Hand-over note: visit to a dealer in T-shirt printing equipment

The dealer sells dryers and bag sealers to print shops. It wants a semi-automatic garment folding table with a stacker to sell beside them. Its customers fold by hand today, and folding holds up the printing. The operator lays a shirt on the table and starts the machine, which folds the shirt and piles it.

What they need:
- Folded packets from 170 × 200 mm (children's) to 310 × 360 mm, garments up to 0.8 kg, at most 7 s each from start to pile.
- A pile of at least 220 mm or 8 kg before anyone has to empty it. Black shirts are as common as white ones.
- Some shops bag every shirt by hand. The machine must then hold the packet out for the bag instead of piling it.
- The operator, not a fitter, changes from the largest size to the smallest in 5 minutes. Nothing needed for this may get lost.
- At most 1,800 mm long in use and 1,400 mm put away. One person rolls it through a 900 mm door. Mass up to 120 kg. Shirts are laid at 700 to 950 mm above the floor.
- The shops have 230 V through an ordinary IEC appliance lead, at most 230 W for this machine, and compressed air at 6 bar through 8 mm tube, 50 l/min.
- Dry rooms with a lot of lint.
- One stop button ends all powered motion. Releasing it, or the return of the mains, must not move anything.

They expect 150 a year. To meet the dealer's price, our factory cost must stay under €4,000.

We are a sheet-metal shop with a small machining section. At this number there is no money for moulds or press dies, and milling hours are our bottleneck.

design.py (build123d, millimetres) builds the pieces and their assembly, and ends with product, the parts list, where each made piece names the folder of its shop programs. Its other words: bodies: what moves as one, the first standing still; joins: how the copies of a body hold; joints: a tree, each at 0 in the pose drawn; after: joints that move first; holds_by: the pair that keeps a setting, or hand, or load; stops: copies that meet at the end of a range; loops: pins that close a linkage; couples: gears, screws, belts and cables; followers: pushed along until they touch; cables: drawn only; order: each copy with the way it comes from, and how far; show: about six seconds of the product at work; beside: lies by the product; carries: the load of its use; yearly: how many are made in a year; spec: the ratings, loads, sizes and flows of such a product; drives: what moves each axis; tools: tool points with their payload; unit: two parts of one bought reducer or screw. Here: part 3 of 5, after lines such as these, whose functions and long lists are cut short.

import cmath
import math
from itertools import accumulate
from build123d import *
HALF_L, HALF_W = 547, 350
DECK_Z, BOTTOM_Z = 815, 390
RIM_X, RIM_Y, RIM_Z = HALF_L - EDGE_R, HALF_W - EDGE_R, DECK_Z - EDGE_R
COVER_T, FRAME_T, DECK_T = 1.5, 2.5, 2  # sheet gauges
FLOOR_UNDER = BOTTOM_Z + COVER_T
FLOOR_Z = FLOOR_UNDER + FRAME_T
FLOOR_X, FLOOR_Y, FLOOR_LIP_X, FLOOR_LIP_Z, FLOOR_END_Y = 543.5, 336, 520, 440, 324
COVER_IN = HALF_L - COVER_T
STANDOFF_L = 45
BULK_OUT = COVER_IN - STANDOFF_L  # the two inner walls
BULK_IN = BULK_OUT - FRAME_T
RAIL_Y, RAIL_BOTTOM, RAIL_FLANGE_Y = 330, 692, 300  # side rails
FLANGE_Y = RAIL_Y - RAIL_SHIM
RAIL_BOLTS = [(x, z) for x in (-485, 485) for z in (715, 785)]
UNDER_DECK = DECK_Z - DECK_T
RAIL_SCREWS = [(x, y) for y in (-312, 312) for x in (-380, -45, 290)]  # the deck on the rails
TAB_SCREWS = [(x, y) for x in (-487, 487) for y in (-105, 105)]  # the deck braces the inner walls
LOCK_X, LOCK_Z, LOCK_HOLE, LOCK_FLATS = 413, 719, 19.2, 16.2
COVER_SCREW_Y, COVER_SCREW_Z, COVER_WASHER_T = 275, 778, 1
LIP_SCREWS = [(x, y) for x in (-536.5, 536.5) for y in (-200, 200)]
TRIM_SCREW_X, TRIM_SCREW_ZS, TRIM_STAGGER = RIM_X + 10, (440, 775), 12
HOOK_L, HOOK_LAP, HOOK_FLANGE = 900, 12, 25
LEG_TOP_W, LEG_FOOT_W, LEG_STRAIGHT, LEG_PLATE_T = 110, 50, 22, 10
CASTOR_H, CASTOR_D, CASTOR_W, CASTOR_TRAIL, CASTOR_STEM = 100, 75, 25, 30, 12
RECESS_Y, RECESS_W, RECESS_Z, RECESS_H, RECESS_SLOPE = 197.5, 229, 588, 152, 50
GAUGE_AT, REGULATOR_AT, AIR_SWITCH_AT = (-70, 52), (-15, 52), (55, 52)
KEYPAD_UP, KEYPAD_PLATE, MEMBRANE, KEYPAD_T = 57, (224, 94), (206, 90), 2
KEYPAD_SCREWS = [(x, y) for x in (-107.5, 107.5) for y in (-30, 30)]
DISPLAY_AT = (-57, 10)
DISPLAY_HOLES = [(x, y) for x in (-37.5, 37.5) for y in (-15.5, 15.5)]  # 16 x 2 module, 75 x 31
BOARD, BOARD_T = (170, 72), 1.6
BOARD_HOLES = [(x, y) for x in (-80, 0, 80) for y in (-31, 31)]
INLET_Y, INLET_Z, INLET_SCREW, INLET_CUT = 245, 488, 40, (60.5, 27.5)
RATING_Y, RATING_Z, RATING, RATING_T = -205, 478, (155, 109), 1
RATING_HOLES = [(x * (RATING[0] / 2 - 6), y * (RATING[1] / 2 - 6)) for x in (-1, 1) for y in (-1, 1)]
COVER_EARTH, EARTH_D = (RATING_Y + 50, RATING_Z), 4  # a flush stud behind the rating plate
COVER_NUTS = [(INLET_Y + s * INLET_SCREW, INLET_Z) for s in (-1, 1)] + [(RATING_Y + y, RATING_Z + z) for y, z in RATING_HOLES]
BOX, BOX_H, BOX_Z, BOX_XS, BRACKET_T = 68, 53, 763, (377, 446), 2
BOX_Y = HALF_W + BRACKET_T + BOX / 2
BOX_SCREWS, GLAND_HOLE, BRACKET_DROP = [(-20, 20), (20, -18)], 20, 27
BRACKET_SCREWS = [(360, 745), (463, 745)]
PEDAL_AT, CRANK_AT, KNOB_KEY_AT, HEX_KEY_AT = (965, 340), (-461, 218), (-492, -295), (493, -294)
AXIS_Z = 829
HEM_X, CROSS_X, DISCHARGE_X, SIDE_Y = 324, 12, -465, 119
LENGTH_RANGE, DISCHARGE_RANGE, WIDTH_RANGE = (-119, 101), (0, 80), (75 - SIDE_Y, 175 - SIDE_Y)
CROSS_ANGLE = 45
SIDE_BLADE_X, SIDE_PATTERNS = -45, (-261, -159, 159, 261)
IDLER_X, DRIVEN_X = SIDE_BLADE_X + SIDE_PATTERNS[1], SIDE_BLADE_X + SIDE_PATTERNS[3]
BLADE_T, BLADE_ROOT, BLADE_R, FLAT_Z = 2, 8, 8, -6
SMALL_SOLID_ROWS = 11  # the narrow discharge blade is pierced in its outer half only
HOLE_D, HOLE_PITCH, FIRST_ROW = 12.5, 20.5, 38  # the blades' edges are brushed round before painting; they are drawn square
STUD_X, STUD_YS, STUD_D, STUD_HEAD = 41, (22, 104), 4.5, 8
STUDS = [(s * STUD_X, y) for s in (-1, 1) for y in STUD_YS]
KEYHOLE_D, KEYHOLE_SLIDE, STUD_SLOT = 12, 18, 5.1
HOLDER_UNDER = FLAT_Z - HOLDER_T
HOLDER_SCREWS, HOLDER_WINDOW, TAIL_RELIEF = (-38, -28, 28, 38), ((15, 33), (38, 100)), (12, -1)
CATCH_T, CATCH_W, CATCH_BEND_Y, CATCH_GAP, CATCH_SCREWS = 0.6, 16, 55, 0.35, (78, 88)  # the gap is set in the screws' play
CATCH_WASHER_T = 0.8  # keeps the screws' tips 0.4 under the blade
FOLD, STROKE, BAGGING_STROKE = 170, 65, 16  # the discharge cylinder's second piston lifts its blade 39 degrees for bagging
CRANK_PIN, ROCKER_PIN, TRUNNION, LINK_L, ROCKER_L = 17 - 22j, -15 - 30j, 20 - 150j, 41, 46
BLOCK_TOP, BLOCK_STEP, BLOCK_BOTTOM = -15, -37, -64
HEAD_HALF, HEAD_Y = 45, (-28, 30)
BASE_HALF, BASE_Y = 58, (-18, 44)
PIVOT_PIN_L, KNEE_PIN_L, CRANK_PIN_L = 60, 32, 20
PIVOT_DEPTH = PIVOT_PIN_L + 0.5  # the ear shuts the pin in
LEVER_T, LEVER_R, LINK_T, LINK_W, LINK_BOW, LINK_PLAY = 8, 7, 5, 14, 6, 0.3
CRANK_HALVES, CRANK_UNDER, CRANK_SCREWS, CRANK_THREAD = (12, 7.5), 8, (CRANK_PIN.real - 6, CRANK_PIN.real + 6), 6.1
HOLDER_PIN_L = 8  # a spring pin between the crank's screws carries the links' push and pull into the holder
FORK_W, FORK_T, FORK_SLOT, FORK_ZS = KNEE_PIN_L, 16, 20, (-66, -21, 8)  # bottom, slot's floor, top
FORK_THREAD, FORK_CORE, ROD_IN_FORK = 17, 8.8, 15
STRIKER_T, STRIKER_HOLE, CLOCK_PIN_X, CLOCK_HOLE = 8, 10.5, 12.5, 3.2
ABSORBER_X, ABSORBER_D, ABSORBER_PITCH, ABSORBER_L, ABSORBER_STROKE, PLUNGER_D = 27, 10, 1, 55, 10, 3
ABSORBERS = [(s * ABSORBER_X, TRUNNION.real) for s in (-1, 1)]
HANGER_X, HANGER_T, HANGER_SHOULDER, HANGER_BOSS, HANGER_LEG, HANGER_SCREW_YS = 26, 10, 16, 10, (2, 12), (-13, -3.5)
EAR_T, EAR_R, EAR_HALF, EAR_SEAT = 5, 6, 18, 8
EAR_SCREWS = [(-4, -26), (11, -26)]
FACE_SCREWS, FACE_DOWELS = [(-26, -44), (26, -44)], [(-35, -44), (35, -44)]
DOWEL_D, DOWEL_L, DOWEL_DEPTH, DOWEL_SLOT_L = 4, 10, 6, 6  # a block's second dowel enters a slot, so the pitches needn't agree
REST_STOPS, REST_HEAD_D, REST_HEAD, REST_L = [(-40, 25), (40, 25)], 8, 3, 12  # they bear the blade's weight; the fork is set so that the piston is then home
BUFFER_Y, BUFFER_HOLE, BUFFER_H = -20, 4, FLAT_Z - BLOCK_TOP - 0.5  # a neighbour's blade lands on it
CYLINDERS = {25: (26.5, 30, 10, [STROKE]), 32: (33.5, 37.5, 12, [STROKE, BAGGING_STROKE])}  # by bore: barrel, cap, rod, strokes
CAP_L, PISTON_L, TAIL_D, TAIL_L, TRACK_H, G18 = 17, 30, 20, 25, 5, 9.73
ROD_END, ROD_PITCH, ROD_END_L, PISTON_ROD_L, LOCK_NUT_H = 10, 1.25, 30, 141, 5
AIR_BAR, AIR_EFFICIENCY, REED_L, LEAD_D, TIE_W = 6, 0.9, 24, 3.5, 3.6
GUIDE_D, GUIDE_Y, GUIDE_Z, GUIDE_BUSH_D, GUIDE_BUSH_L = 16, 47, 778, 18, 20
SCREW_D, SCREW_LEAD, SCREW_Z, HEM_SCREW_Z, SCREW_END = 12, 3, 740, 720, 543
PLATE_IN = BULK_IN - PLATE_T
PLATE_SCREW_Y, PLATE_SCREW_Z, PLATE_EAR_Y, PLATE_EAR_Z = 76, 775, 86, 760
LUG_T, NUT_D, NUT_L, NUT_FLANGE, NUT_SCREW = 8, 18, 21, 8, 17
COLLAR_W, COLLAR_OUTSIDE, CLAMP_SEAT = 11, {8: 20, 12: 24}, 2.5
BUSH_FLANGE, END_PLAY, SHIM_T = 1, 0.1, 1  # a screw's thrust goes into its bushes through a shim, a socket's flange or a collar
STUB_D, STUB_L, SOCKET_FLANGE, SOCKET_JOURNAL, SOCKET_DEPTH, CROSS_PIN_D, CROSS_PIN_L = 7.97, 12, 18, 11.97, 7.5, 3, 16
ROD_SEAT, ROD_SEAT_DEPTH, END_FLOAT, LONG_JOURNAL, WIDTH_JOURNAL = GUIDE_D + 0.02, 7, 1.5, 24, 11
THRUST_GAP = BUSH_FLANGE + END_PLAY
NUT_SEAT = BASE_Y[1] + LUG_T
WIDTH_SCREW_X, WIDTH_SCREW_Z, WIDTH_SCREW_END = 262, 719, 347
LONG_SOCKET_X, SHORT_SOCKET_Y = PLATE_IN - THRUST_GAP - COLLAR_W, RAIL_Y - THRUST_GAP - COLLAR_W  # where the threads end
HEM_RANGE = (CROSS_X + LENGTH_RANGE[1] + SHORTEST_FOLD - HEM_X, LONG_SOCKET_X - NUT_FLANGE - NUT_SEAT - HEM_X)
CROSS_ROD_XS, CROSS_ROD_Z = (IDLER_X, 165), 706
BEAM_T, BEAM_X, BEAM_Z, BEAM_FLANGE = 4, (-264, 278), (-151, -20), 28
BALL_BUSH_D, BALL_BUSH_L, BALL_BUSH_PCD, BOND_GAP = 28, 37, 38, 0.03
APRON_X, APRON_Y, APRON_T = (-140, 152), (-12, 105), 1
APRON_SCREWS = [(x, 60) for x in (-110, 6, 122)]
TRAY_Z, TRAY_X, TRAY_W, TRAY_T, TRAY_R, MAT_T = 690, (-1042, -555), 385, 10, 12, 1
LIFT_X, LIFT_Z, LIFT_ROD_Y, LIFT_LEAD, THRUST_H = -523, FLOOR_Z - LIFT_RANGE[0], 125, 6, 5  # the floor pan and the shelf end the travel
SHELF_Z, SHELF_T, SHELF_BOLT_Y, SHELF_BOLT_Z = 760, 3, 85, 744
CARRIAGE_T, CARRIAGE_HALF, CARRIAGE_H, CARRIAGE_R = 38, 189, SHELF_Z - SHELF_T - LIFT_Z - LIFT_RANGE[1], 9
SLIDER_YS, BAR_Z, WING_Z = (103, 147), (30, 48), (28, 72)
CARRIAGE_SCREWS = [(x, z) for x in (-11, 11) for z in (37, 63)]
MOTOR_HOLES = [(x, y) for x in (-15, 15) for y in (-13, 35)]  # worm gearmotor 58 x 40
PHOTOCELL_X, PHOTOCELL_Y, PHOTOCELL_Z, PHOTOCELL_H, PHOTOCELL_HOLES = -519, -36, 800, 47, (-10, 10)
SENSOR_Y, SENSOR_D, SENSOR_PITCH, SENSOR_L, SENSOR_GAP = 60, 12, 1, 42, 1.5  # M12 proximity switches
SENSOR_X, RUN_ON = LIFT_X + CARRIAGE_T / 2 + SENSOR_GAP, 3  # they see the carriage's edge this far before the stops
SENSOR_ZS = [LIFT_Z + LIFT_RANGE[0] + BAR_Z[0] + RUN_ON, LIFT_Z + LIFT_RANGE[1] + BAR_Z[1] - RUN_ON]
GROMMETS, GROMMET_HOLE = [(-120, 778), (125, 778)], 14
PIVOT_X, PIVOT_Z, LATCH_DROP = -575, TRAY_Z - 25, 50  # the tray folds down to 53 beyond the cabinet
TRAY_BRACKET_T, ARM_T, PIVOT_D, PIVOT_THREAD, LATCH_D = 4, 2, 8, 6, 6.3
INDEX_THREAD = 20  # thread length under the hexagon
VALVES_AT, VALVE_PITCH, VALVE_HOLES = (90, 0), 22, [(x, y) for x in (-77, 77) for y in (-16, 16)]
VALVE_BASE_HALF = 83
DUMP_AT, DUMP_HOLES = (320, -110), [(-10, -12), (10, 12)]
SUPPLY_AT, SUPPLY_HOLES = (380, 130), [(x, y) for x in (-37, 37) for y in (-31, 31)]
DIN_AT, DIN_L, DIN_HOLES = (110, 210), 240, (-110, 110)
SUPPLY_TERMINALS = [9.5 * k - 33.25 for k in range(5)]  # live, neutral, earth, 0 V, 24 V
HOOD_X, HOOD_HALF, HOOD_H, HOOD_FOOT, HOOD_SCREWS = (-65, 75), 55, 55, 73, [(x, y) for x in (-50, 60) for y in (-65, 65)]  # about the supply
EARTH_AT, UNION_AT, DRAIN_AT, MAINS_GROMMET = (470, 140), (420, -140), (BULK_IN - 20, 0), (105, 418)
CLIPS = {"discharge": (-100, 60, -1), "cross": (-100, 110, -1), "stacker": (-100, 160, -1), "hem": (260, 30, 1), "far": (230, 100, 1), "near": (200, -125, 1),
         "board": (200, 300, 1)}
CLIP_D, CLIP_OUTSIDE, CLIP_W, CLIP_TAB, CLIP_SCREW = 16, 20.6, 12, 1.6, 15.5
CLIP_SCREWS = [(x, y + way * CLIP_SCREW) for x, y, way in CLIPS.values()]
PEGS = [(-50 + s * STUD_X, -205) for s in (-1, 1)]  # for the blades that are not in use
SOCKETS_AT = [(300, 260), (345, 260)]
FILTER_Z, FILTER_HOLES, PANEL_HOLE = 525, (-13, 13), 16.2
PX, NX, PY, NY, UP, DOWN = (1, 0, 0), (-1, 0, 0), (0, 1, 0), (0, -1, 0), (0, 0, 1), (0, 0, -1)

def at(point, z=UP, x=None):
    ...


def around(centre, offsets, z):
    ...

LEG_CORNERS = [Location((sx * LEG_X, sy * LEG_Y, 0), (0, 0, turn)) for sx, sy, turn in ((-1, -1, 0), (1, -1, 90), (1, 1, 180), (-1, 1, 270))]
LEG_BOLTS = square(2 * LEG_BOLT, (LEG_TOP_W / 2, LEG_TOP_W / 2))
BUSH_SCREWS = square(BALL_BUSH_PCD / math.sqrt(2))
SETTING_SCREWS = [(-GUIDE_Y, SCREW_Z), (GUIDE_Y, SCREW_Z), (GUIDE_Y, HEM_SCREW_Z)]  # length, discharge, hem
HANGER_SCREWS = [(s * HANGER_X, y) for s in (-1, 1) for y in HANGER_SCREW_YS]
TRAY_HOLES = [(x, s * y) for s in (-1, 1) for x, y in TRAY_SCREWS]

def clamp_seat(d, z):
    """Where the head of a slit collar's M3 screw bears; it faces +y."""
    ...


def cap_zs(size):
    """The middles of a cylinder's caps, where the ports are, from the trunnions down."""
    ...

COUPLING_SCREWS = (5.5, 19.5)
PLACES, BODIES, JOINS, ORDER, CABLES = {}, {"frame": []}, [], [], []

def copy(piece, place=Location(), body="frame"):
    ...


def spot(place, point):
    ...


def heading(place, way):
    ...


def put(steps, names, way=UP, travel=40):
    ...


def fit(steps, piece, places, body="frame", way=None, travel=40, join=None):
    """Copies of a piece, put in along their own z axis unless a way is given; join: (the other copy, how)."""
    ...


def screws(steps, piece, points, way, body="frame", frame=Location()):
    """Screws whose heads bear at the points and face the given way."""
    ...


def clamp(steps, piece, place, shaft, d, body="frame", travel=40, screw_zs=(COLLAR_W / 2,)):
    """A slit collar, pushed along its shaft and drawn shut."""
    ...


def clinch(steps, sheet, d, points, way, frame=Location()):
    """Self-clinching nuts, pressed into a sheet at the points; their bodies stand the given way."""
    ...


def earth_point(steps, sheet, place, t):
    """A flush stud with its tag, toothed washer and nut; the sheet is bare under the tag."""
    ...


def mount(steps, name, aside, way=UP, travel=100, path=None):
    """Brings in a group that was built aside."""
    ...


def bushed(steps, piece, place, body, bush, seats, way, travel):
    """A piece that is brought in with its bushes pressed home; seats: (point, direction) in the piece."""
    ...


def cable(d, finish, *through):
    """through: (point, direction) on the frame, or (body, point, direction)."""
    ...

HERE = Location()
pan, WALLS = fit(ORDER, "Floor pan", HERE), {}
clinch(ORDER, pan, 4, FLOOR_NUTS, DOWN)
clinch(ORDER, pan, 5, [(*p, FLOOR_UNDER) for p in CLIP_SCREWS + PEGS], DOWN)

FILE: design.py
clinch(ORDER, pan, 4, [(*p, FLOOR_Z) for p in LIP_SCREWS], UP)
for side, name in ((1, "Control"), (-1, "Stacker")):
    steps, inward = [], (-side, 0, 0)
    wall = WALLS[side] = fit(steps, f"{name} bulkhead", HERE, join=(pan, "weld"))  # stitched fillet welds
    for s in (-1, 1):
        clinch(steps, wall, 6, [(x, s * (FLANGE_Y - FRAME_T), z) for x, z in RAIL_BOLTS if x * side > 0], (0, -s, 0))
    clinch(steps, wall, 5, [(side * BULK_IN, s * COVER_SCREW_Y, COVER_SCREW_Z) for s in (-1, 1)], inward)
    clinch(steps, wall, 4, [(x, y, UNDER_DECK - FRAME_T) for x, y in TAB_SCREWS if x * side > 0], DOWN)
    if side > 0:
        clinch(steps, wall, 4, [(BULK_OUT, y, FILTER_Z) for y in FILTER_HOLES], PX)
    else:
        clinch(steps, wall, 6, [(-BULK_IN, s * SHELF_BOLT_Y, SHELF_BOLT_Z) for s in (-1, 1)], inward)
    mount(ORDER, f"{name.lower()} bulkhead", steps, UP, 60)
for k, corner in enumerate(LEG_CORNERS):
    steps = []
    leg = fit(steps, "Leg", corner * Pos(0, 0, CASTOR_H + LEG_PLATE_T))
    fit(steps, "Leg top plate", corner * Pos(0, 0, FLOOR_UNDER - LEG_PLATE_T), join=(leg, "weld"))
    fit(steps, "Leg foot plate", corner * Pos(0, 0, CASTOR_H), way=DOWN, join=(leg, "weld"))
    stem = spot(corner, (LEG_FOOT_W / 2, LEG_FOOT_W / 2, CASTOR_H))
    castor = at(stem, UP, (0, -math.copysign(1, stem[1]), 0))
    wheel = castor * at((CASTOR_TRAIL, 0, CASTOR_D / 2 - CASTOR_H), PY)
    put(steps, [copy("Castor head", castor), copy("Castor fork", castor), copy("Castor wheel", wheel)], DOWN)
    fit(steps, "Nut M12", castor * Pos(0, 0, LEG_PLATE_T), travel=20)  # locks the stem
    mount(ORDER, f"leg {k + 1}", steps, DOWN)
    for p in LEG_BOLTS:
        ORDER.append({"put": [copy("Cap screw M8x12", corner * Pos(*p, FLOOR_Z))], "path": [[0, 0, 30], heading(corner, (60, 60, 0)), [0, 0, DECK_Z - FLOOR_Z]]})

# ---------------------------------------------------------------- valves and electrics on the floor pan
VALVE_SPOTS = {name: (VALVES_AT[0] + (k - 2.5) * VALVE_PITCH, VALVES_AT[1], FLOOR_Z + 25) for k, name in enumerate(("bagging", "discharge", "cross", "near", "far", "hem"))}
VALVE_KINDS = {"bagging": "Bagging valve", "discharge": "Three-position valve"}
put(ORDER, [copy("Valve base", Pos(*VALVES_AT, FLOOR_Z))] + [copy(VALVE_KINDS.get(name, "Blade valve"), Pos(p)) for name, p in VALVE_SPOTS.items()])
screws(ORDER, "Cap screw M4x30", around(VALVES_AT, VALVE_HOLES, FLOOR_Z + 25), UP)
fit(ORDER, "Dump valve", Pos(*DUMP_AT, FLOOR_Z))
screws(ORDER, "Cap screw M4x35", around(DUMP_AT, DUMP_HOLES, FLOOR_Z + 30), UP)
for p in (UNION_AT, DRAIN_AT):
    fit(ORDER, "Air union", Pos(*p, FLOOR_UNDER), way=DOWN)
    fit(ORDER, "Panel nut M16", Pos(*p, FLOOR_Z), travel=22)
fit(ORDER, "Air filter", Pos(BULK_IN, 0, FILTER_Z), way=NX)
screws(ORDER, "Cap screw M4x45", [(BULK_IN - 40, y, FILTER_Z) for y in FILTER_HOLES], NX)
fit(ORDER, "Proximity switch", [at((SENSOR_X, SENSOR_Y, z), PX) for z in SENSOR_ZS], travel=10)
fit(ORDER, "Sensor nut", [at((-BULK_IN, SENSOR_Y, z), PX) for z in SENSOR_ZS], travel=SENSOR_L)
fit(ORDER, "Grommet", at((BULK_OUT, *MAINS_GROMMET), NX), join=(WALLS[1], "snap"))
put(ORDER, [copy(piece, Pos(*SUPPLY_AT, FLOOR_Z)) for piece in ("Power supply", "Terminal cover")])
fit(ORDER, "Washer M3", [at(p, DOWN) for p in around(SUPPLY_AT, SUPPLY_HOLES, FLOOR_UNDER)], travel=5)
screws(ORDER, "Button screw M3x5", around(SUPPLY_AT, SUPPLY_HOLES, FLOOR_UNDER - 0.5), DOWN)  # 2 mm into the supply, the most that it allows
fit(ORDER, "Supply hood", Pos(*SUPPLY_AT, FLOOR_Z), travel=60)
screws(ORDER, "Button screw M4x8", around(SUPPLY_AT, HOOD_SCREWS, FLOOR_Z + COVER_T), UP)
din_rail = fit(ORDER, "Mounting rail", Pos(*DIN_AT, FLOOR_Z))
TERMINAL_X, RELAY_X = DIN_AT[0] - 25, DIN_AT[0] + 75
fit(ORDER, "Terminal block", Pos(TERMINAL_X, DIN_AT[1], FLOOR_Z), way=NX, travel=200, join=(din_rail, "clamp"))
fit(ORDER, "Safety relay", Pos(RELAY_X, DIN_AT[1], FLOOR_Z), way=PX, travel=65, join=(din_rail, "clamp"))
screws(ORDER, "Button screw M4x6", around(DIN_AT, [(x, 0) for x in DIN_HOLES], FLOOR_Z + 1), UP)
earth_point(ORDER, pan, Pos(*EARTH_AT, FLOOR_UNDER), FRAME_T)
for p in SOCKETS_AT:
    fit(ORDER, "Panel socket", at((*p, FLOOR_Z), DOWN), way=UP)
    fit(ORDER, "Panel nut M16", at((*p, FLOOR_UNDER), DOWN))
    fit(ORDER, "Cable plug", at((*p, FLOOR_Z), DOWN))
CLIP_PLACES = {name: at((x, y, FLOOR_Z + CLIP_OUTSIDE / 2), (way, 0, 0), (0, way, 0)) for name, (x, y, way) in CLIPS.items()}
fit(ORDER, "Cable clip", list(CLIP_PLACES.values()), way=UP)
screws(ORDER, "Button screw M5x10", [(*p, FLOOR_Z + CLIP_TAB) for p in CLIP_SCREWS], UP)
fit(ORDER, "Blade peg", [Pos(*p, FLOOR_Z) for p in PEGS], travel=10)
# the small set: piece, the hole that goes on the first peg, and its turn
SPARES = [("Small side blade", (-1.5 * HOLE_PITCH, FIRST_ROW + 2 * HOLE_PITCH), 0)] * 2 + [
    ("Small discharge blade", (0, FIRST_ROW + SMALL_SOLID_ROWS * HOLE_PITCH), -90), ("Small cross blade", (-STUD_X, STUD_YS[1] - KEYHOLE_SLIDE), 0)]
beneath = pan
for k, (piece, (x, y), turn) in enumerate(SPARES):
    beneath = fit(ORDER, piece, Location((*PEGS[0], FLOOR_Z + k * BLADE_T), (0, 0, turn)) * Pos(-x, -y, -FLAT_Z), travel=STANDOFF_L + 5, join=(beneath, "rests"))

# ---------------------------------------------------------------- hinge units; their screws go in with medium threadlocker
HINGES = {
    "hem": Location((HEM_X, 0, AXIS_Z), (0, 0, -90)),
    "near": Location((DRIVEN_X, -SIDE_Y, AXIS_Z), (0, 0, 180)),
    "far": Location((DRIVEN_X, SIDE_Y, AXIS_Z)),
    "cross": Location((CROSS_X, 0, AXIS_Z), (0, 0, -90)),
    "discharge": Location((DISCHARGE_X, 0, AXIS_Z), (0, 0, -90)),
}
ANGLE = {name: CROSS_ANGLE * (name == "cross") for name in HINGES}
BORE = {name: 32 if name == "discharge" else 25 for name in HINGES}
LINKAGE = ("link", "rocker", "cylinder", "rod")
DRIVE_PARTS, CYLINDER_PLACES, ELBOWS, REEDS, STRIKERS = {}, {}, {}, {}, {}
CATCHES, ABSORBER_PARTS = ({name: [] for name in HINGES} for _ in range(2))


def linkage(angle):
    """The crank's pin and the knee, with the blade at that angle."""
    pin = CRANK_PIN * cmath.rect(1, math.radians(angle))
    reach, way = cmath.polar(pin - ROCKER_PIN)
    return pin, ROCKER_PIN + cmath.rect(ROCKER_L, way - math.acos((ROCKER_L**2 + reach**2 - LINK_L**2) / (2 * ROCKER_L * reach)))


def extension(angle):
    """From the trunnions to the knee."""
    return abs(linkage(angle)[1] - TRUNNION)


ABSORBER_Z = round(linkage(FOLD)[1].imag + FORK_ZS[0], 2)  # the striker's face at the end of the fold


def bar(hinge, start, end, turn=0):
    """The place of a piece whose y axis runs from one pin to another, before it is turned."""
    return hinge * Location((0, start.real, start.imag), (math.degrees(cmath.phase(end - start)) + turn, 0, 0))


def air_cylinder(name, cylinder, fork):
    """A cylinder with its lock nut, flow controls and reed switches."""
    size, case, rod, steps = BORE[name], f"{name} cylinder", f"{name} rod", []
    (barrel, cap, _, strokes), zs, label = CYLINDERS[size], cap_zs(size), "Large" if name == "discharge" else "Small"
    DRIVE_PARTS[name] = [copy(f"{label} cylinder", cylinder, case), copy(f"{label} piston rod", fork * Pos(0, 0, FORK_ZS[0] + ROD_IN_FORK), rod)]
    put(steps, DRIVE_PARTS[name])
    fit(steps, "Rod nut", fork * Pos(0, 0, FORK_ZS[0] - STRIKER_T - LOCK_NUT_H), rod, travel=ROD_END_L + 3)
    swivels = [math.radians(a) for a in (12, -12)[:len(strokes)] + (0,)]
    ELBOWS[name] = [cylinder * at((0, -cap / 2, z), NY, (-math.sin(a), 0, -math.cos(a))) for z, a in zip(zs, swivels)]
    for piece, elbow in zip(("Flow control", "Flow control", "Bagging throttle"), ELBOWS[name]):
        fit(steps, piece, elbow, case, travel=10)
    home = zs[1] + (CAP_L + PISTON_L - REED_L) / 2  # level with the piston's magnet
    REEDS[name] = [(cylinder * Rot(0, 0, turn), (barrel / 2 + TRACK_H, 0, home + out)) for turn, out in zip((0, 180, 90), (0, *strokes))]
    for face, point in REEDS[name]:
        fit(steps, "Reed switch", face * Pos(point), case, heading(face, PX), 10, (DRIVE_PARTS[name][0], "clamp"))
    fit(steps, "Cable tie", cylinder * Pos(0, 0, zs[-1] - CAP_L / 2 - TAIL_L + 1), case, heading(cylinder, DOWN), 10, (DRIVE_PARTS[name][0], "tie"))
    return steps


def air_drive(steps, name):
    """Crank, links, rocker, fork, cylinder and hangers are built aside, and go up into the block as one."""
    hinge, (pin, knee), aside = HINGES[name], linkage(ANGLE[name]), []
    base, leaf, link, arm, _, rod = (f"{name} {part}" for part in ("carriage", "blade", *LINKAGE))
    links, fork, ports = bar(hinge, pin, knee), bar(hinge, knee, TRUNNION, 90), Rot(0, 0, 180 * (name == "discharge"))
    crank = bushed(aside, "Blade crank", hinge * Rot(ANGLE[name], 0, 0), leaf, "Lever bush", [((-LEVER_T / 2, CRANK_PIN.real, CRANK_PIN.imag), PX)], UP, 20)
    cheeks = [fit(aside, "Link", links * Pos(s * (LEVER_T / 2 + LINK_PLAY + LINK_T / 2), 0, 0), link, heading(hinge, (s, 0, 0)), 10) for s in (-1, 1)]
    pins = [fit(aside, "Crank pin", links * at((-CRANK_PIN_L / 2, 0, 0), PX), link)]
    bushed(aside, "Rocker", bar(hinge, ROCKER_PIN, knee), arm, "Lever bush", [((-LEVER_T / 2, y, 0), PX) for y in (0, ROCKER_L)], DOWN, 40)
    clevis = bushed(aside, "Rod fork", fork, rod, "Fork bush", [((s * FORK_SLOT / 2, 0, 0), (s, 0, 0)) for s in (-1, 1)], heading(fork, DOWN), 30)
    pins.append(fit(aside, "Knee pin", links * at((-KNEE_PIN_L / 2, LINK_L, 0), PX), link))
    JOINS.extend([one, cheek, "press"] for one in pins for cheek in cheeks)
    fit(aside, "Spring pin", fork * at((CLOCK_PIN_X, 0, FORK_ZS[0] - STRIKER_T + CROSS_PIN_L), DOWN), rod, travel=CROSS_PIN_L, join=(clevis, "press"))
    STRIKERS[name] = fit(aside, "Striker", fork * Pos(0, 0, FORK_ZS[0] - STRIKER_T), rod, heading(fork, DOWN), 12)
    CYLINDER_PLACES[name] = bar(hinge, TRUNNION, knee, -90) * ports
    mount(aside, f"{name} cylinder", air_cylinder(name, CYLINDER_PLACES[name], fork), heading(fork, DOWN), ROD_END_L)
    for s in (-1, 1):
        bushed(aside, "Cylinder hanger", hinge * Pos(s * HANGER_X, 0, 0), base, "Trunnion bush", [((-HANGER_T / 2, TRUNNION.real, TRUNNION.imag), PX)], heading(hinge, (s, 0, 0)), 15)
    mount(steps, f"{name} linkage", aside, DOWN, 80)
    screws(steps, "Cap screw M5x25", [(*p, BLOCK_BOTTOM - HANGER_SHOULDER) for p in HANGER_SCREWS], DOWN, base, hinge)
    fit(steps, "Rocker pin", hinge * at((HEAD_HALF - PIVOT_DEPTH, ROCKER_PIN.real, ROCKER_PIN.imag), PX), base, travel=PIVOT_PIN_L + 5)
    for k, p in enumerate(ABSORBERS):
        ABSORBER_PARTS[name].append([copy(piece, hinge * Pos(*p, ABSORBER_Z), body) for piece, body in (("Shock absorber", base), ("Absorber plunger", f"{name} plunger {k + 1}"))])
        put(steps, ABSORBER_PARTS[name][-1], UP, ABSORBER_L + ABSORBER_STROKE)
        fit(steps, "Absorber nut", hinge * Location((*p, BLOCK_TOP), (0, 0, 30)), base, travel=8)
    return crank

def hinge_unit(name, idler=False):
    hinge = Pos(IDLER_X - DRIVEN_X, 0, 0) * HINGES[name] if idler else HINGES[name]
    label, base, leaf, turn = f"{name} idler" if idler else name, f"{name} carriage", f"{name} blade", hinge * Rot(ANGLE[name], 0, 0)
    steps, aside = [], []
    body = fit(steps, "Hinge block", hinge, base)
    fit(steps, "Blade buffer", hinge * Pos(0, BUFFER_Y, BLOCK_TOP), base, travel=10, join=(body, "snap"))
    fit(steps, "Rest stop", [hinge * Pos(*p, HOLDER_UNDER - REST_HEAD) for p in REST_STOPS], base, travel=REST_L + 2)
    if not idler:
        crank = air_drive(steps, name)
    holder = fit(aside, "Blade holder", turn, leaf)
    fit(aside, "Blade stud", [turn * Pos(*p, FLAT_Z) for p in STUDS], leaf, travel=10, join=(holder, "stake"))
    CATCHES[name].append(fit(aside, "Blade catch", turn, leaf, heading(turn, DOWN), 10))
    fit(aside, "Washer M2.5", [turn * at((0, y, HOLDER_UNDER - CATCH_T), DOWN) for y in CATCH_SCREWS], leaf, travel=5)
    screws(aside, "Button screw M2.5x4", [(0, y, HOLDER_UNDER - CATCH_T - CATCH_WASHER_T) for y in CATCH_SCREWS], DOWN, leaf, turn)
    fit(aside, "Hinge shaft", turn, leaf)
    screws(aside, "Button screw M4x10", [(x, 0, HOLDER_UNDER) for x in HOLDER_SCREWS], DOWN, leaf, turn)
    mount(steps, f"{label} holder", aside, heading(turn, UP), 40)
    for end in (hinge, hinge * Rot(0, 0, 180)):
        bushed(steps, "Hinge ear", end, base, "Ear bush", [((HEAD_HALF, 0, 0), NX)], heading(end, PX), 30)
        screws(steps, "Countersunk screw M5x16", [(HEAD_HALF + EAR_T, y, z) for y, z in EAR_SCREWS], PX, base, end)
    if not idler:
        pin = fit(steps, "Holder pin", turn * Pos(0, CRANK_PIN.real, FLAT_Z - HOLDER_PIN_L), leaf, travel=HOLDER_PIN_L + 4, join=(crank, "press"))
        JOINS.append([pin, holder, "press"])
        screws(steps, "Button screw M4x8", [(0, y, FLAT_Z) for y in CRANK_SCREWS], UP, leaf, turn)
    return steps, body


def crank_socket(steps, piece, place, screw, body):
    """A socket, pushed on its screw's stub and pinned."""
    socket = fit(steps, piece, place, body, travel=STUB_L + 5)
    pin = fit(steps, "Spring pin", place * at((-CROSS_PIN_L / 2, 0, COLLAR_W / 2), PX), body, travel=CROSS_PIN_L + 4, join=(socket, "press"))
    JOINS.append([pin, screw, "press"])
    return socket


# ---------------------------------------------------------------- width unit
width_steps, BUSH_SEAT = [], BASE_Y[1] + BEAM_T
WIDTH_SCREW_Y = THRUST_GAP + END_FLOAT - RAIL_Y
WIDTH_SCREW_L = SHORT_SOCKET_Y - WIDTH_SCREW_Y
WIDTH_NUTS = {s: at((WIDTH_SCREW_X, s * (SIDE_Y + BASE_Y[1]), WIDTH_SCREW_Z), (0, -s, 0), UP) for s in (-1, 1)}
width_collar = lambda y, way, travel: clamp(width_steps, "Screw collar", at((WIDTH_SCREW_X, y, WIDTH_SCREW_Z), way, PX), "Width screw-1", SCREW_D, "width screw", travel)
fit(width_steps, "Cross rod", [at((x, -RAIL_Y, CROSS_ROD_Z), PY) for x in CROSS_ROD_XS], way=UP)
put(width_steps, [copy("Width screw", at((WIDTH_SCREW_X, WIDTH_SCREW_Y, WIDTH_SCREW_Z), PY, PX), "width screw"), copy("Width nut", WIDTH_NUTS[-1], "near carriage")])
WIDTH_STOPS = [width_collar(SIDE_Y + WIDTH_RANGE[0] + BASE_Y[1] - NUT_FLANGE - COLLAR_W, PY, 260)]
fit(width_steps, "Width nut", WIDTH_NUTS[1], "far carriage", PY, 200)
for s, name in ((-1, "near"), (1, "far")):
    steps, base, origin, out = [], f"{name} carriage", Pos(0, s * SIDE_Y, AXIS_Z), (0, s, 0)
    fit(steps, f"{name.title()} beam", origin, base)
    for x in CROSS_ROD_XS:
        flange = at((x, s * (SIDE_Y + BUSH_SEAT), CROSS_ROD_Z), out, PX)
        fit(steps, "Flanged ball bush", flange, base, travel=70)
        screws(steps, "Cap screw M4x10", [(*p, 6) for p in BUSH_SCREWS], UP, base, flange)
    for idler, x in ((False, DRIVEN_X), (True, IDLER_X)):
        aside, body = hinge_unit(name, idler)
        fit(aside, "Block dowel", [origin * at((x + u, s * (BASE_Y[1] - DOWEL_DEPTH), z), out) for u, z in FACE_DOWELS], base, travel=DOWEL_L, join=(body, "press"))
        mount(steps, f"{name} {'idler' if idler else 'drive'}", aside, (0, -s, 0), 130)
        screws(steps, "Button screw M6x16", [(x + u, s * BUSH_SEAT, z) for u, z in FACE_SCREWS], out, base, origin)
    apron = origin * Pos(0, 0, BEAM_Z[1] + APRON_T * (s < 0)) * Rot(90 - 90 * s, 0, 0)
    fit(steps, "Apron", apron, base, UP)
    screws(steps, "Button screw M4x5", [(x, s * y, BEAM_Z[1] + APRON_T) for x, y in APRON_SCREWS], UP, base, origin)
    mount(width_steps, f"{name} side", steps, out, 260)
    screws(width_steps, "Cap screw M4x12", [(u * NUT_SCREW, 0, NUT_FLANGE) for u in (-1, 1)], UP, base, WIDTH_NUTS[s])
WIDTH_STOPS.append(width_collar(SIDE_Y + WIDTH_RANGE[1] + BASE_Y[1] + NUT_L, PY, 120))
crank_socket(width_steps, "Short socket", at((WIDTH_SCREW_X, SHORT_SOCKET_Y, WIDTH_SCREW_Z), PY, PX), "Width screw-1", "width screw")
PLAY_COLLAR = at((WIDTH_SCREW_X, -SHORT_SOCKET_Y, WIDTH_SCREW_Z), NY, NX)
fit(width_steps, "Left-hand collar", PLAY_COLLAR, "width screw", travel=25, join=("Width screw-1", "clamp"))
for s, name in ((-1, "Near"), (1, "Far")):
    steps = []
    rail = fit(steps, f"{name} side rail", HERE)
    clinch(steps, rail, 4, [(x, y, UNDER_DECK - FRAME_T) for x, y in RAIL_SCREWS if y * s > 0], DOWN)
    fit(steps, "Screw bush" if s > 0 else "Flanged bush", at((WIDTH_SCREW_X, s * RAIL_Y, WIDTH_SCREW_Z), (0, -s, 0)), travel=15, join=(rail, "press"))
    mount(width_steps, f"{name.lower()} rail", steps, (0, s, 0), 60)
    screws(width_steps, "Button screw M6x16", [(x, s * (RAIL_Y + FRAME_T), CROSS_ROD_Z) for x in CROSS_ROD_XS], (0, s, 0))
mount(ORDER, "width unit", width_steps, UP, 160)
for s in (-1, 1):
    for x, z in RAIL_BOLTS:
        end = (math.copysign(1, x), 0, 0)
        fit(ORDER, "Rail shim", at((x, s * FLANGE_Y, z), (0, s, 0), end), way=end, travel=30)
    screws(ORDER, "Button screw M6x10", [(x, s * (RAIL_Y + FRAME_T), z) for x, z in RAIL_BOLTS], (0, s, 0))
# once the rails are fast, the collar is run up to its bush and clamped from below
ORDER.append({"put": [copy("Cap screw M3x8", PLAY_COLLAR * at(clamp_seat(SCREW_D, COLLAR_W / 2), PY), "width screw")], "path": [[0, 0, -50], [0, -60, 0]]})

# ---------------------------------------------------------------- centre unit
centre_steps, SETTINGS = [], {}
LONG_SCREW_X, HEM_SCREW_X = THRUST_GAP + SHIM_T - PLATE_IN, HEM_X + HEM_RANGE[0] + NUT_SEAT - NUT_L - COLLAR_W - 2
LONG_SCREW_L, HEM_SCREW_L = LONG_SOCKET_X - END_FLOAT - LONG_SCREW_X, LONG_SOCKET_X - HEM_SCREW_X
fit(centre_steps, "Centre rod", [at((-PLATE_IN - ROD_SEAT_DEPTH, s * GUIDE_Y, GUIDE_Z), PX) for s in (-1, 1)], way=UP)
for name, x, (y, z), reach in (("discharge", DISCHARGE_X, SETTING_SCREWS[1], DISCHARGE_RANGE), ("cross", CROSS_X, SETTING_SCREWS[0], LENGTH_RANGE), ("hem", HEM_X, SETTING_SCREWS[2], HEM_RANGE)):
    hinge, base, hem = HINGES[name], f"{name} carriage", name == "hem"
    steps, body = hinge_unit(name)
    fit(steps, "Guide bush", [hinge * at((s * GUIDE_Y, u, GUIDE_Z - AXIS_Z), way) * Pos(0, 0, -GUIDE_BUSH_L) for s in (-1, 1) for u, way in zip(BASE_Y, (NY, PY))], base, travel=25, join=(body, "press"))
    fit(steps, "Hem nut lug" if hem else "Nut lug", hinge * Location((0, BASE_Y[1] + LUG_T / 2, 0), (0, 0, 180 * (y > 0))), base, PX)
    screws(steps, "Button screw M6x20", [(u, NUT_SEAT, w) for u, w in FACE_SCREWS], PY, base, hinge)
    flange, start = at((x + NUT_SEAT, y, z), PX, PY), HEM_SCREW_X if hem else LONG_SCREW_X
    screw, nut = copy("Hem screw" if hem else "Long screw", at((start, y, z), PX, PY), f"{name} screw"), copy("Hem nut" if hem else "Long nut", flange, base)
    put(steps, [screw, nut], PX, round(x + NUT_SEAT - start) + 90)
    screws(steps, "Cap screw M4x16", [(u * NUT_SCREW, 0, NUT_FLANGE) for u in (-1, 1)], UP, base, flange)
    ends = [x + reach[0] + NUT_SEAT - NUT_L, x + reach[1] + NUT_SEAT + NUT_FLANGE][:1 if hem else 2]
    collars = [clamp(steps, "Screw collar", at((u, y, z), PX if k else NX, NY if k else PY), screw, SCREW_D, f"{name} screw", round(SCREW_END - u if k else u - start) + 20) for k, u in enumerate(ends)]
    SETTINGS[name] = (screw, nut, collars, reach, (y, z))
    mount(centre_steps, f"{name} unit", steps, PX, round(SCREW_END - start) + 60)
for name, (screw, _, collars, _, (y, z)) in SETTINGS.items():
    socket = crank_socket(centre_steps, "Long socket", at((LONG_SOCKET_X - END_FLOAT * (name != "hem"), y, z), PX, PY), screw, f"{name} screw")
    if name == "hem":  # its socket's flange ends the travel
        collars.append(socket)
    else:
        fit(centre_steps, "Shim ring", at((LONG_SCREW_X, y, z), NX), f"{name} screw", travel=15)
for s, name in ((-1, "Stacker"), (1, "Control")):
    steps = []
    plate = fit(steps, f"{name} end plate", HERE)
    fit(steps, "Screw bush" if s > 0 else "Flanged bush", [at((s * PLATE_IN, y, z), (-s, 0, 0)) for y, z in SETTING_SCREWS[:3 if s > 0 else 2]], travel=15, join=(plate, "press"))
    mount(centre_steps, f"{name.lower()} end plate", steps, (s, 0, 0), 70)
screws(centre_steps, "Button screw M6x16", [(-BULK_IN, s * GUIDE_Y, GUIDE_Z) for s in (-1, 1)], NX)
for name in ("discharge", "cross"):
    screw, *_, (y, z) = SETTINGS[name]
    clamp(centre_steps, "Journal collar", at((-BULK_IN, y, z), NX, PY), screw, 8, f"{name} screw", 20)
clamp(centre_steps, "Thrust collar", at((BULK_IN, *SETTING_SCREWS[2]), PX, NY), SETTINGS["hem"][2][1], SCREW_D, "hem screw", 50)
mount(ORDER, "centre unit", centre_steps, UP, 180)
for s in (-1, 1):
    screws(ORDER, "Button screw M6x12", [(s * BULK_OUT, u * PLATE_SCREW_Y, PLATE_SCREW_Z) for u in (-1, 1)], (s, 0, 0))
    fit(ORDER, "Cover standoff", [at((s * BULK_OUT, u * COVER_SCREW_Y, COVER_SCREW_Z), (s, 0, 0)) for u in (-1, 1)], travel=10)

# ---------------------------------------------------------------- tray lift
fit(ORDER, "Flanged bush", Pos(LIFT_X, 0, FLOOR_Z), join=(pan, "press"))
fit(ORDER, "Grommet", [at((-BULK_OUT, y, z), PX) for y, z in GROMMETS], join=(WALLS[-1], "snap"))
steps, shelf_steps, LIFT = [], [], Pos(LIFT_X, 0, LIFT_Z)
carriage = fit(steps, "Lift carriage", LIFT, "lift carriage")
for s in (-1, 1):
    for way in (UP, DOWN):  # held by retaining compound, 1 mm under the faces, so that the stops bear on the carriage
        fit(steps, "Ball bush", LIFT * at((0, s * LIFT_ROD_Y, CARRIAGE_H / 2), way) * Pos(0, 0, CARRIAGE_H / 2 - BALL_BUSH_L - 1), "lift carriage", join=(carriage, "glue"))
LIFT_SCREW_Z, COUPLING_Z = FLOOR_Z + BUSH_FLANGE + THRUST_H, SHELF_Z - SHELF_T - 28
LIFT_SCREW_L, THRUST_SEAT_H = COUPLING_Z - LIFT_SCREW_Z, 1.5
put(steps, [copy("Lift screw", Pos(LIFT_X, 0, LIFT_SCREW_Z), "lift screw"), copy("Lift nut", LIFT * at((0, 0, BAR_Z[0]), DOWN, PY), "lift carriage")], DOWN, 220)
screws(steps, "Cap screw M4x16", [(0, s * NUT_SCREW, BAR_Z[0] - NUT_FLANGE) for s in (-1, 1)], DOWN, "lift carriage", LIFT)
coupling = clamp(steps, "Coupling", Pos(LIFT_X, 0, COUPLING_Z), "Lift screw-1", 8, "lift screw", screw_zs=COUPLING_SCREWS)
THRUST = Pos(LIFT_X, 0, LIFT_SCREW_Z - THRUST_H)
put(steps, [copy("Thrust bearing seat", THRUST), copy("Thrust bearing race", THRUST * Pos(0, 0, THRUST_SEAT_H), "lift screw")], DOWN, 15)
fit(steps, "Lift rod", [Pos(LIFT_X, s * LIFT_ROD_Y, FLOOR_Z) for s in (-1, 1)], travel=270)
fit(shelf_steps, "Lift shelf", HERE)
MOTOR = at((LIFT_X, 0, SHELF_Z), DOWN, NX)
put(shelf_steps, [copy("Gearmotor", MOTOR), copy("Gearmotor shaft", MOTOR, "lift screw")])
JOINS.append([coupling, "Gearmotor shaft-1", "clamp"])
screws(shelf_steps, "Button screw M4x8", around((LIFT_X, 0), MOTOR_HOLES, SHELF_Z - SHELF_T), DOWN)
fit(shelf_steps, "Photocell", Pos(PHOTOCELL_X, PHOTOCELL_Y, SHELF_Z))
screws(shelf_steps, "Cap screw M3x50", [(PHOTOCELL_X + x, PHOTOCELL_Y, SHELF_Z + PHOTOCELL_H) for x in PHOTOCELL_HOLES], UP)
mount(steps, "lift head", shelf_steps)
screws(steps, "Button screw M6x16", [(LIFT_X, s * LIFT_ROD_Y, SHELF_Z) for s in (-1, 1)], UP)
mount(ORDER, "lift", steps, path=[[0, 0, 10], [-80, 0, 0]])
screws(ORDER, "Button screw M6x16", [(LIFT_X, s * LIFT_ROD_Y, FLOOR_UNDER) for s in (-1, 1)], DOWN)
screws(ORDER, "Button screw M6x10", [(-BULK_OUT - SHELF_T, s * SHELF_BOLT_Y, SHELF_BOLT_Z) for s in (-1, 1)], NX)
for s, piece in ((-1, "Near tray bracket"), (1, "Far tray bracket")):
    fit(ORDER, piece, HERE, "lift carriage", (0, s, 0))
    screws(ORDER, "Button screw M6x16", [(LIFT_X + x, s * (CARRIAGE_HALF + TRAY_BRACKET_T), LIFT_Z + z) for x, z in CARRIAGE_SCREWS], (0, s, 0), "lift carriage")

# ---------------------------------------------------------------- side covers
for s, name in ((-1, "Near"), (1, "Far")):
    steps = []
    cover = fit(steps, f"{name} cover", HERE)
    fit(steps, "Cover hook", Rot(0, 0, 90 - 90 * s), way=(0, -s, 0), join=(cover, "weld"))  # spot welds
    locks = [at((x, s * HALF_W, LOCK_Z), (0, s, 0), UP) for x in (-LOCK_X, LOCK_X)]
    for lock in locks:
        put(steps, [copy("Lock barrel", lock), copy("Lock plug", lock)], (0, s, 0), 25)
        fit(steps, "Lock nut", lock * Pos(0, 0, -COVER_T - 3), way=(0, -s, 0), travel=25)
    if s > 0:
        aside = []
        fit(aside, "Button bracket", HERE)
        for x, kind in zip(BOX_XS, ("Stop", "Start")):
            put(aside, [copy(f"{kind} box", Pos(x, BOX_Y, BOX_Z)), copy(f"{kind} button", Pos(x, BOX_Y, BOX_Z + BOX_H))])
            screws(aside, "Button screw M4x8", around((x, BOX_Y), BOX_SCREWS, BOX_Z - BRACKET_T), DOWN)
        mount(steps, "button box", aside, PY)
        screws(steps, "Button screw M5x10", [(x, HALF_W + BRACKET_T, z) for x, z in BRACKET_SCREWS], PY)
        fit(steps, "Nut M5", [at((x, HALF_W - COVER_T, z), NY) for x, z in BRACKET_SCREWS], travel=10)
    mount(ORDER, f"{name.lower()} cover", steps, path=[[0, 0, HOOK_LAP + 3], [0, 60 * s, 0]])
    ORDER[-1]["turn"] = {"at": [0, s * FLOOR_Y, FLOOR_LIP_Z], "axis": [-s, 0, 0], "angle": 1.5}  # hooked on, then swung shut
    for lock in locks:
        for piece, place in (("Lock cam", lock), ("Button screw M4x6", lock * at((0, 0, -22), DOWN))):
            ORDER.append({"put": [copy(piece, place)], "path": [[0, -60 * s, 0], [0, 0, 150]]})

# ---------------------------------------------------------------- end covers
DESKS = {s: at((COVER_IN, s * RECESS_Y, RECESS_Z), (math.sin(math.radians(RECESS_SLOPE)), 0, math.cos(math.radians(RECESS_SLOPE))), PY) for s in (-1, 1)}
KEYPAD = DESKS[1] * Pos(0, KEYPAD_UP, 0)
BOARD_STANDOFF, DISPLAY_STANDOFF = 25, 8
BOARD_PLACE = KEYPAD * Pos(0, 0, KEYPAD_T - BOARD_STANDOFF) * Rot(0, 180, 0)
for side, name in ((-1, "Stacker"), (1, "Control")):
    steps = []
    cover = fit(steps, f"{name} cover", HERE)
    if side > 0:
        clinch(steps, cover, 3, [(COVER_IN, *p) for p in COVER_NUTS], NX)
        for s, piece in ((-1, "Air recess"), (1, "Keypad recess")):  # TIG tacks on the inside
            aside = []
            desk = fit(aside, piece, DESKS[s])
            clinch(aside, desk, 3, [(*p, -COVER_T) for p in KEYPAD_SCREWS] * (s > 0), DOWN, KEYPAD)
            for u, way in ((RECESS_W / 2, PY), (-RECESS_W / 2 - COVER_T, NY)):
                JOINS.append([fit(aside, "Recess cheek", DESKS[s] * Pos(u, 0, 0), way=way, join=(desk, "weld")), cover, "weld"])
            mount(steps, piece.lower(), aside, NX)
        behind, before = heading(DESKS[-1], DOWN), heading(DESKS[-1], UP)
        fit(steps, "Regulator", DESKS[-1] * Pos(*REGULATOR_AT, -COVER_T), way=behind, travel=55)
        fit(steps, "Regulator nut", DESKS[-1] * Pos(*REGULATOR_AT, 0), travel=55)
        put(steps, [copy(piece, DESKS[-1] * Pos(*GAUGE_AT, 0)) for piece in ("Gauge", "Gauge dial")], before)
        fit(steps, "Gauge nut", DESKS[-1] * at((*GAUGE_AT, -COVER_T), DOWN))
        fit(steps, "Air switch", DESKS[-1] * Pos(*AIR_SWITCH_AT, -COVER_T), way=behind, travel=30)
        fit(steps, "Panel nut M12", DESKS[-1] * Pos(*AIR_SWITCH_AT, 0), travel=30)
        aside = []
        plate = fit(aside, "Keypad plate", KEYPAD)
        fit(aside, "Board standoff", [KEYPAD * at((*p, KEYPAD_T), DOWN) for p in BOARD_HOLES], travel=30, join=(plate, "press"))
        fit(aside, "Display standoff", [KEYPAD * at(p, DOWN) for p in around(DISPLAY_AT, DISPLAY_HOLES, KEYPAD_T)], travel=12, join=(plate, "press"))
        fit(aside, "Display", KEYPAD * Pos(*DISPLAY_AT, KEYPAD_T - DISPLAY_STANDOFF), way=behind)
        screws(aside, "Button screw M3x6", around(DISPLAY_AT, DISPLAY_HOLES, KEYPAD_T - DISPLAY_STANDOFF - 1.6), DOWN, frame=KEYPAD)
        fit(aside, "Control board", BOARD_PLACE)
        screws(aside, "Button screw M3x6", [(*p, BOARD_T) for p in BOARD_HOLES], UP, frame=BOARD_PLACE)
        fit(aside, "Membrane keypad", KEYPAD * Pos(0, 0, KEYPAD_T), join=(plate, "glue"))
        mount(steps, "keypad", aside, before, 130)
        screws(steps, "Button screw M3x5", [(*p, KEYPAD_T) for p in KEYPAD_SCREWS], UP, frame=KEYPAD)
        fit(steps, "Mains inlet", at((HALF_L, INLET_Y, INLET_Z), PX, PY))
        screws(steps, "Button screw M3x6", [(HALF_L + 3, INLET_Y + s * INLET_SCREW, INLET_Z) for s in (-1, 1)], PX)
        earth_point(steps, cover, at((HALF_L, *COVER_EARTH), NX), COVER_T)
        fit(steps, "Rating plate", at((HALF_L, RATING_Y, RATING_Z), PX, PY))
        screws(steps, "Button screw M3x4", [(HALF_L + RATING_T, RATING_Y + y, RATING_Z + z) for y, z in RATING_HOLES], PX)
    for s in (-1, 1):
        fit(steps, "Corner trim", Location((side * RIM_X, s * RIM_Y, 0), (0, 0, {(1, 1): 0, (-1, 1): 90, (-1, -1): 180, (1, -1): 270}[side, s])), way=(0, s, 0))
        screws(steps, "Trim screw 3.5x13", [(side * TRIM_SCREW_X, s * (RIM_Y - COVER_T), z - TRIM_STAGGER * (s != side)) for z in TRIM_SCREW_ZS], (0, -s, 0))
    mount(ORDER, f"{name.lower()} cover", steps, (side, 0, 0), 120)
    fit(ORDER, "Cover washer", [at((side * HALF_L, s * COVER_SCREW_Y, COVER_SCREW_Z), (side, 0, 0)) for s in (-1, 1)], travel=5)
    screws(ORDER, "Button screw M5x10", [(side * (HALF_L + COVER_WASHER_T), s * COVER_SCREW_Y, COVER_SCREW_Z) for s in (-1, 1)], (side, 0, 0))
    screws(ORDER, "Button screw M4x6", [(x, y, BOTTOM_Z) for x, y in LIP_SCREWS if x * side > 0], DOWN)

# ---------------------------------------------------------------- tray, deck and blades
steps = []
tray = fit(steps, "Tray", Pos(0, 0, TRAY_Z), "tray")
fit(steps, "Tray mat", Pos(0, 0, TRAY_Z), "tray", join=(tray, "glue"))
fit(steps, "Tray insert", [Pos(*p, TRAY_Z - TRAY_T) for p in TRAY_HOLES], "tray", DOWN, 10, (tray, "press"))
for piece in ("Near tray arm", "Far tray arm"):
    fit(steps, piece, HERE, "tray", DOWN)
screws(steps, "Button screw M4x8", [(*p, TRAY_Z - TRAY_T - ARM_T) for p in TRAY_HOLES], DOWN, "tray")
mount(ORDER, "tray", steps, NX)
for s, name in ((-1, "near"), (1, "far")):
    fit(ORDER, "Pivot screw", at((PIVOT_X, s * CARRIAGE_HALF, PIVOT_Z), (0, -s, 0)), "lift carriage", travel=12)
    latch, steps = at((PIVOT_X, s * CARRIAGE_HALF, PIVOT_Z - LATCH_DROP), (0, s, 0)), []
    put(steps, [copy(piece, latch * Pos(0, 0, INDEX_THREAD), body) for piece, body in (("Index body", "lift carriage"), ("Index pin", f"{name} latch"))])
    fit(steps, "Index nut", latch * Pos(0, 0, TRAY_BRACKET_T), "lift carriage", (0, -s, 0), 20)
    mount(ORDER, f"{name} index plunger", steps, (0, s, 0), 15)
deck = fit(ORDER, "Deck", HERE, travel=130)
screws(ORDER, "Deck screw M4x8", [(*p, DECK_Z) for p in RAIL_SCREWS + TAB_SCREWS], UP)
fit(ORDER, "Hexagon key", Location((*HEX_KEY_AT, DECK_Z), (0, 0, 35)), join=(deck, "rests"))
for name, hinge in HINGES.items():
    side = name in ("near", "far")
    place = Pos(SIDE_BLADE_X - DRIVEN_X, 0, 0) * hinge if side else hinge * Rot(ANGLE[name], 0, 0)
    leaf = copy("Side blade" if side else f"{name.title()} blade", place, f"{name} blade")
    ORDER.append({"put": [leaf], "path": [heading(place, (0, KEYHOLE_SLIDE, 0)), heading(place, (0, 0, 30))]})
    JOINS += [[leaf, catch, "snap"] for catch in CATCHES[name]]
    if name == "discharge":  # the cross hinge is cranked out of the way
        ORDER[-1]["aside"] = {part: [25, 0, 0] for body in ("carriage", "blade", "plunger 1", "plunger 2", *LINKAGE) for part in BODIES[f"cross {body}"]}
fit(ORDER, "Hand crank", Location((*CRANK_AT, DECK_Z), (0, 0, 38)), join=(deck, "rests"))
fit(ORDER, "Knob key", Pos(*KNOB_KEY_AT, DECK_Z), join=(deck, "rests"))
put(ORDER, [copy(piece, Pos(*PEDAL_AT, 0)) for piece in ("Pedal base", "Pedal tread")])

# ================================================================ tubes and leads
# Air, 6 bar, 50 l/min: floor union > filter > air switch > regulator and gauge > dump valve > valve terminal > a tube to each cylinder port.
#   No valve shuts a port, so every cylinder empties with the supply. For bagging, the discharge valve centres and vents its main piston,
#   and the second piston lifts the blade to that piston's own end stop. The filter drains by itself, through a tube and a union under the floor.
# Mains, 115 or 230 V, 1 A: fused and switched inlet > a grommet of its own > power supply under its hood, in double-insulated wire with covered terminals.
# Earth: inlet > a stud in the control cover, and inlet > a stud in the floor pan > power supply.
# 24 V, 2.2 A: power supply > terminal block > control board, proximity switches and safety relay.
# 24 V switched, 1.6 A: safety relay > control board's valve switches and motor bridge. The stop button's two contacts hold the relay,
#   so a stop cuts the valves and the gearmotor, and the dump valve vents the air. After a stop or a loss of mains the relay stays out until
#   the green button's second contact gives it a monitored reset. That moves nothing: the board holds the dump valve off until the keypad's
#   start key is pressed. It then fills the cylinders toward the ends where their blades lie, so that each comes home against its throttle.
# 5 V, 0.1 A: the board's regulator > processor, display, keypad, buzzer and the pull-ups of the inputs.
# Seven valve coils and the dump valve, 0.12 A each: switched 24 V and the board's eight low-side switches > terminal block > one lead to each plug.
# Gearmotor, 0.6 A: the board's DRV8871 bridge, limited to 1.5 A > terminal block > motor lead.
# Leads of 3.5 mm and more are sheathed, with two or more cores; each ends in a coded plug of the terminal block, so that a unit can be unplugged.
# Eleven reed switches, two proximity switches, start button and pedal: own lead > terminal block > the board's inputs.
AIR, SIGNAL, POWER, EARTH = "blue plastic", "grey plastic", "black rubber", "green plastic"
BEHIND, BEFORE = heading(DESKS[-1], DOWN), heading(DESKS[-1], UP)
desk_port = lambda centre, x, y, z: spot(DESKS[-1], (centre[0] + x, centre[1] + y, z))
cable(8, AIR, ((*UNION_AT, FLOOR_Z + 20), UP), ((BULK_IN - 20, -30, FILTER_Z - 12), PY))
cable(8, AIR, ((*DRAIN_AT, FILTER_Z - 95), DOWN), ((*DRAIN_AT, FLOOR_Z + 20), DOWN))
cable(6, AIR, ((BULK_IN - 20, 30, FILTER_Z - 12), PY), ((482, 62, 560), UP), ((486, 20, 590), NY), ((484, -45, 585), NY), ((452, -105, 565), (-0.3, -0.95, 0)), (desk_port(AIR_SWITCH_AT, 7, 0, -39.5), BEFORE))
cable(6, AIR, (desk_port(AIR_SWITCH_AT, -7, 0, -39.5), BEHIND), (desk_port(AIR_SWITCH_AT, -33, 0, -90), NY), (desk_port(REGULATOR_AT, 11, 0, -51.5), BEFORE))
cable(6, AIR, (desk_port(REGULATOR_AT, -11, 9, -51.5), BEHIND), (desk_port(REGULATOR_AT, -33, 5, -80), NY), (desk_port(GAUGE_AT, 0, 0, -32), BEFORE))
cable(6, AIR, (desk_port(REGULATOR_AT, -11, -9, -51.5), BEHIND), ((400, -170, 480), (-0.4, 0.5, -0.75)), ((DUMP_AT[0] + 26, DUMP_AT[1], FLOOR_Z + 15), NX))
cable(6, AIR, ((DUMP_AT[0] - 26, DUMP_AT[1], FLOOR_Z + 15), NX), ((VALVES_AT[0] + VALVE_BASE_HALF + 10, VALVES_AT[1], FLOOR_Z + 12), NX))
TERMINAL_L, TERMINAL_HALF, TERMINAL_H = 150, 28, 45
terminal = lambda k, s=-1: ((TERMINAL_X - TERMINAL_L / 2 + 3 + 6 * k, DIN_AT[1] + s * (TERMINAL_HALF - 6), FLOOR_Z + TERMINAL_H - 4), DOWN)
relay = lambda x, s: (RELAY_X + x, DIN_AT[1] + s * 39, FLOOR_Z + 96)
# the middle of each drive's bundle, which hangs aside so that it reaches over the hinge's whole setting: place, and way toward the drive
BIGHTS = {"discharge": ((-240, -60, 415), NX), "cross": ((-165, 40, 450), (0.3, -0.9, 0.3)), "hem": ((400, -10, 445), (-0.3, -0.3, 0.9)),
          "far": ((285, 125, 460), (-0.2, 0.4, 0.9)), "near": ((262, -160, 460), (-0.2, -0.4, 0.9))}


def arch(start, end, z=500):
    """The crown of a tube or lead between two points on the floor pan."""
    return ((start[0] + end[0]) / 2, (start[1] + end[1]) / 2, z), Vector(end[0] - start[0], end[1] - start[1]).normalized()


def loom(name, radius, turn, end):
    """From a drive's bight through its clip to the end; radius and turn give the place in the bundle."""
    point = Vector(radius, 0).rotate(Axis.Z, turn)
    bight = [at(*BIGHTS[name], (-BIGHTS[name][1][1], BIGHTS[name][1][0], 0))] if name in BIGHTS else []
    held = [(spot(place, point), heading(place, DOWN)) for place in [*bight, *[CLIP_PLACES[name] * Pos(0, 0, z) for z in (CLIP_W, -CLIP_W)]]]
    return *held, arch(held[-1][0], end[0]), end


reed_terminals = iter(range(4, 15))

for name in ("discharge", "cross", "near", "far", "hem"):
    case, cap, zs, count = f"{name} cylinder", CYLINDERS[BORE[name]][1], cap_zs(BORE[name]), len(ELBOWS[name])
    for k, (elbow, z, valve, y) in enumerate(zip(ELBOWS[name], zs, (name, name, "bagging"), (9, -9, -9))):
        port = (spot(Pos(VALVE_SPOTS[valve]), (0, y, 37)), DOWN)
        cable(6, AIR, *[(case, spot(elbow, (x, 0, 13)), heading(elbow, PX)) for x in (22, 40 + z - zs[-1])], *loom(name, 3.5, 360 * k / count, port))
    for k, (face, (x, _, z)) in enumerate(REEDS[name]):
        corner = (TAIL_D - LEAD_D) / 2
        way = [(x - 2, 0, z), (cap / 2 + 3, 0, zs[1] + CAP_L / 2 - 1), (cap / 2 + 3, 0, zs[-1] - CAP_L / 2 + 2), (corner, corner, zs[-1] - CAP_L / 2 - TAIL_L + TIE_W)]
        cable(LEAD_D, SIGNAL, *[(case, spot(face, p), heading(face, DOWN)) for p in way], *loom(name, 5.4, 360 * (k + 0.5) / count, terminal(next(reed_terminals))))
for k, (x, y, z) in enumerate([(x, y + 48, z) for x, y, z in VALVE_SPOTS.values()] + [Vector(VALVE_SPOTS["discharge"]) - (0, 48, 0)]):
    cable(4, POWER, ((x, y, z + 52), UP), arch((x, y), terminal(k + 15)[0]), terminal(k + 15))
cable(4, POWER, ((DUMP_AT[0], DUMP_AT[1] - 36, FLOOR_Z + 52), UP), ((285, -50, 490), (-0.5, 0.85, 0)), ((190, 95, 490), (-0.5, 0.85, 0)), terminal(22))
for k, z in enumerate(SENSOR_ZS):
    cable(LEAD_D, SIGNAL, ((SENSOR_X + SENSOR_L, SENSOR_Y, z), PX), ((-400, 110, min(z, 600) + 20), (0.7, 0.7, 0)), *loom("stacker", 4, 72 * k, terminal(k + 2)))
cable(LEAD_D, SIGNAL, ((PHOTOCELL_X, PHOTOCELL_Y - 8, GROMMETS[0][1]), NY), ((-BULK_OUT - 4, *GROMMETS[0]), PX), ((-BULK_IN + 12, *GROMMETS[0]), PX), ((-450, -120, 620), DOWN), ((-290, 0, 500), (0.5, 0.8, -0.3)), *loom("stacker", 4, 144, terminal(0)))
for s, colour in ((-1, "red plastic"), (1, POWER)):  # the gearmotor's two leads
    y, z = GROMMETS[1][0] - 2 * s, GROMMETS[1][1]
    cable(2.5, colour, ((LIFT_X + 10 * s, 100, SHELF_Z + 16.5), PY), ((-BULK_OUT - 4, y, z), PX), ((-BULK_IN + 12, y, z), PX), ((-450, y + 15, 620), DOWN), *loom("stacker", 4, 252 + 36 * s, terminal(1, -s)))
supply = lambda k: (SUPPLY_AT[0] + 45, SUPPLY_AT[1] + SUPPLY_TERMINALS[k], FLOOR_Z + 19)
inlet = lambda y, z=0: ((HALF_L - 24, INLET_Y + y, INLET_Z + z), NX)
mains_way = lambda y, z: [((524, 150 + y, 440 + 2 * z), (0, -0.8, -0.6)), *[((x, MAINS_GROMMET[0] + y, MAINS_GROMMET[1] + z), NX) for x in (BULK_OUT + 4, BULK_IN - 4)]]
for k in range(2):  # live and neutral
    cable(2.5, POWER, inlet(-20, 8 * k - 4), ((509, INLET_Y - 40, INLET_Z + 8 * k - 10), (0, -0.9, -0.4)), *mains_way(-1.5, 3 * k - 1.5), (supply(k), NX))
cable(2.5, EARTH, inlet(15), ((506, INLET_Y - 10, INLET_Z - 18), (0, -0.9, -0.4)), *mains_way(1.5, 0), ((EARTH_AT[0], EARTH_AT[1] - 5, FLOOR_Z + 2), PY))
cable(2.5, EARTH, inlet(15, -6), ((510, INLET_Y - 10, INLET_Z - 30), NY), ((COVER_IN - 10, 0, COVER_EARTH[1] - 20), NY), ((COVER_IN - 2, COVER_EARTH[0] + 5, COVER_EARTH[1]), NY))
cable(2.5, EARTH, ((EARTH_AT[0] - 5, EARTH_AT[1], FLOOR_Z + 2), NX), (supply(2), NX))
for k in (3, 4):  # 0 V and 24 V, back along the hood's side
    side, z = SUPPLY_AT[1] + HOOD_HALF - 7, FLOOR_Z + 18 + 4 * k
    cable(2.5, "red plastic" if k == 4 else POWER, (supply(k), PX), ((460 - 4 * k, side - 23, z), PY), ((425, side, z), NX), ((305, side, z), NX), ((200, 140, z + 60), (-1, 0, 0.2)), terminal(k + 20))
cable(3.5, POWER, (relay(-3, 1), UP), ((RELAY_X - 25, DIN_AT[1] + 35, 515), NX), terminal(21, 1))
socket = lambda k: ((*SOCKETS_AT[k], FLOOR_Z + 8), UP)
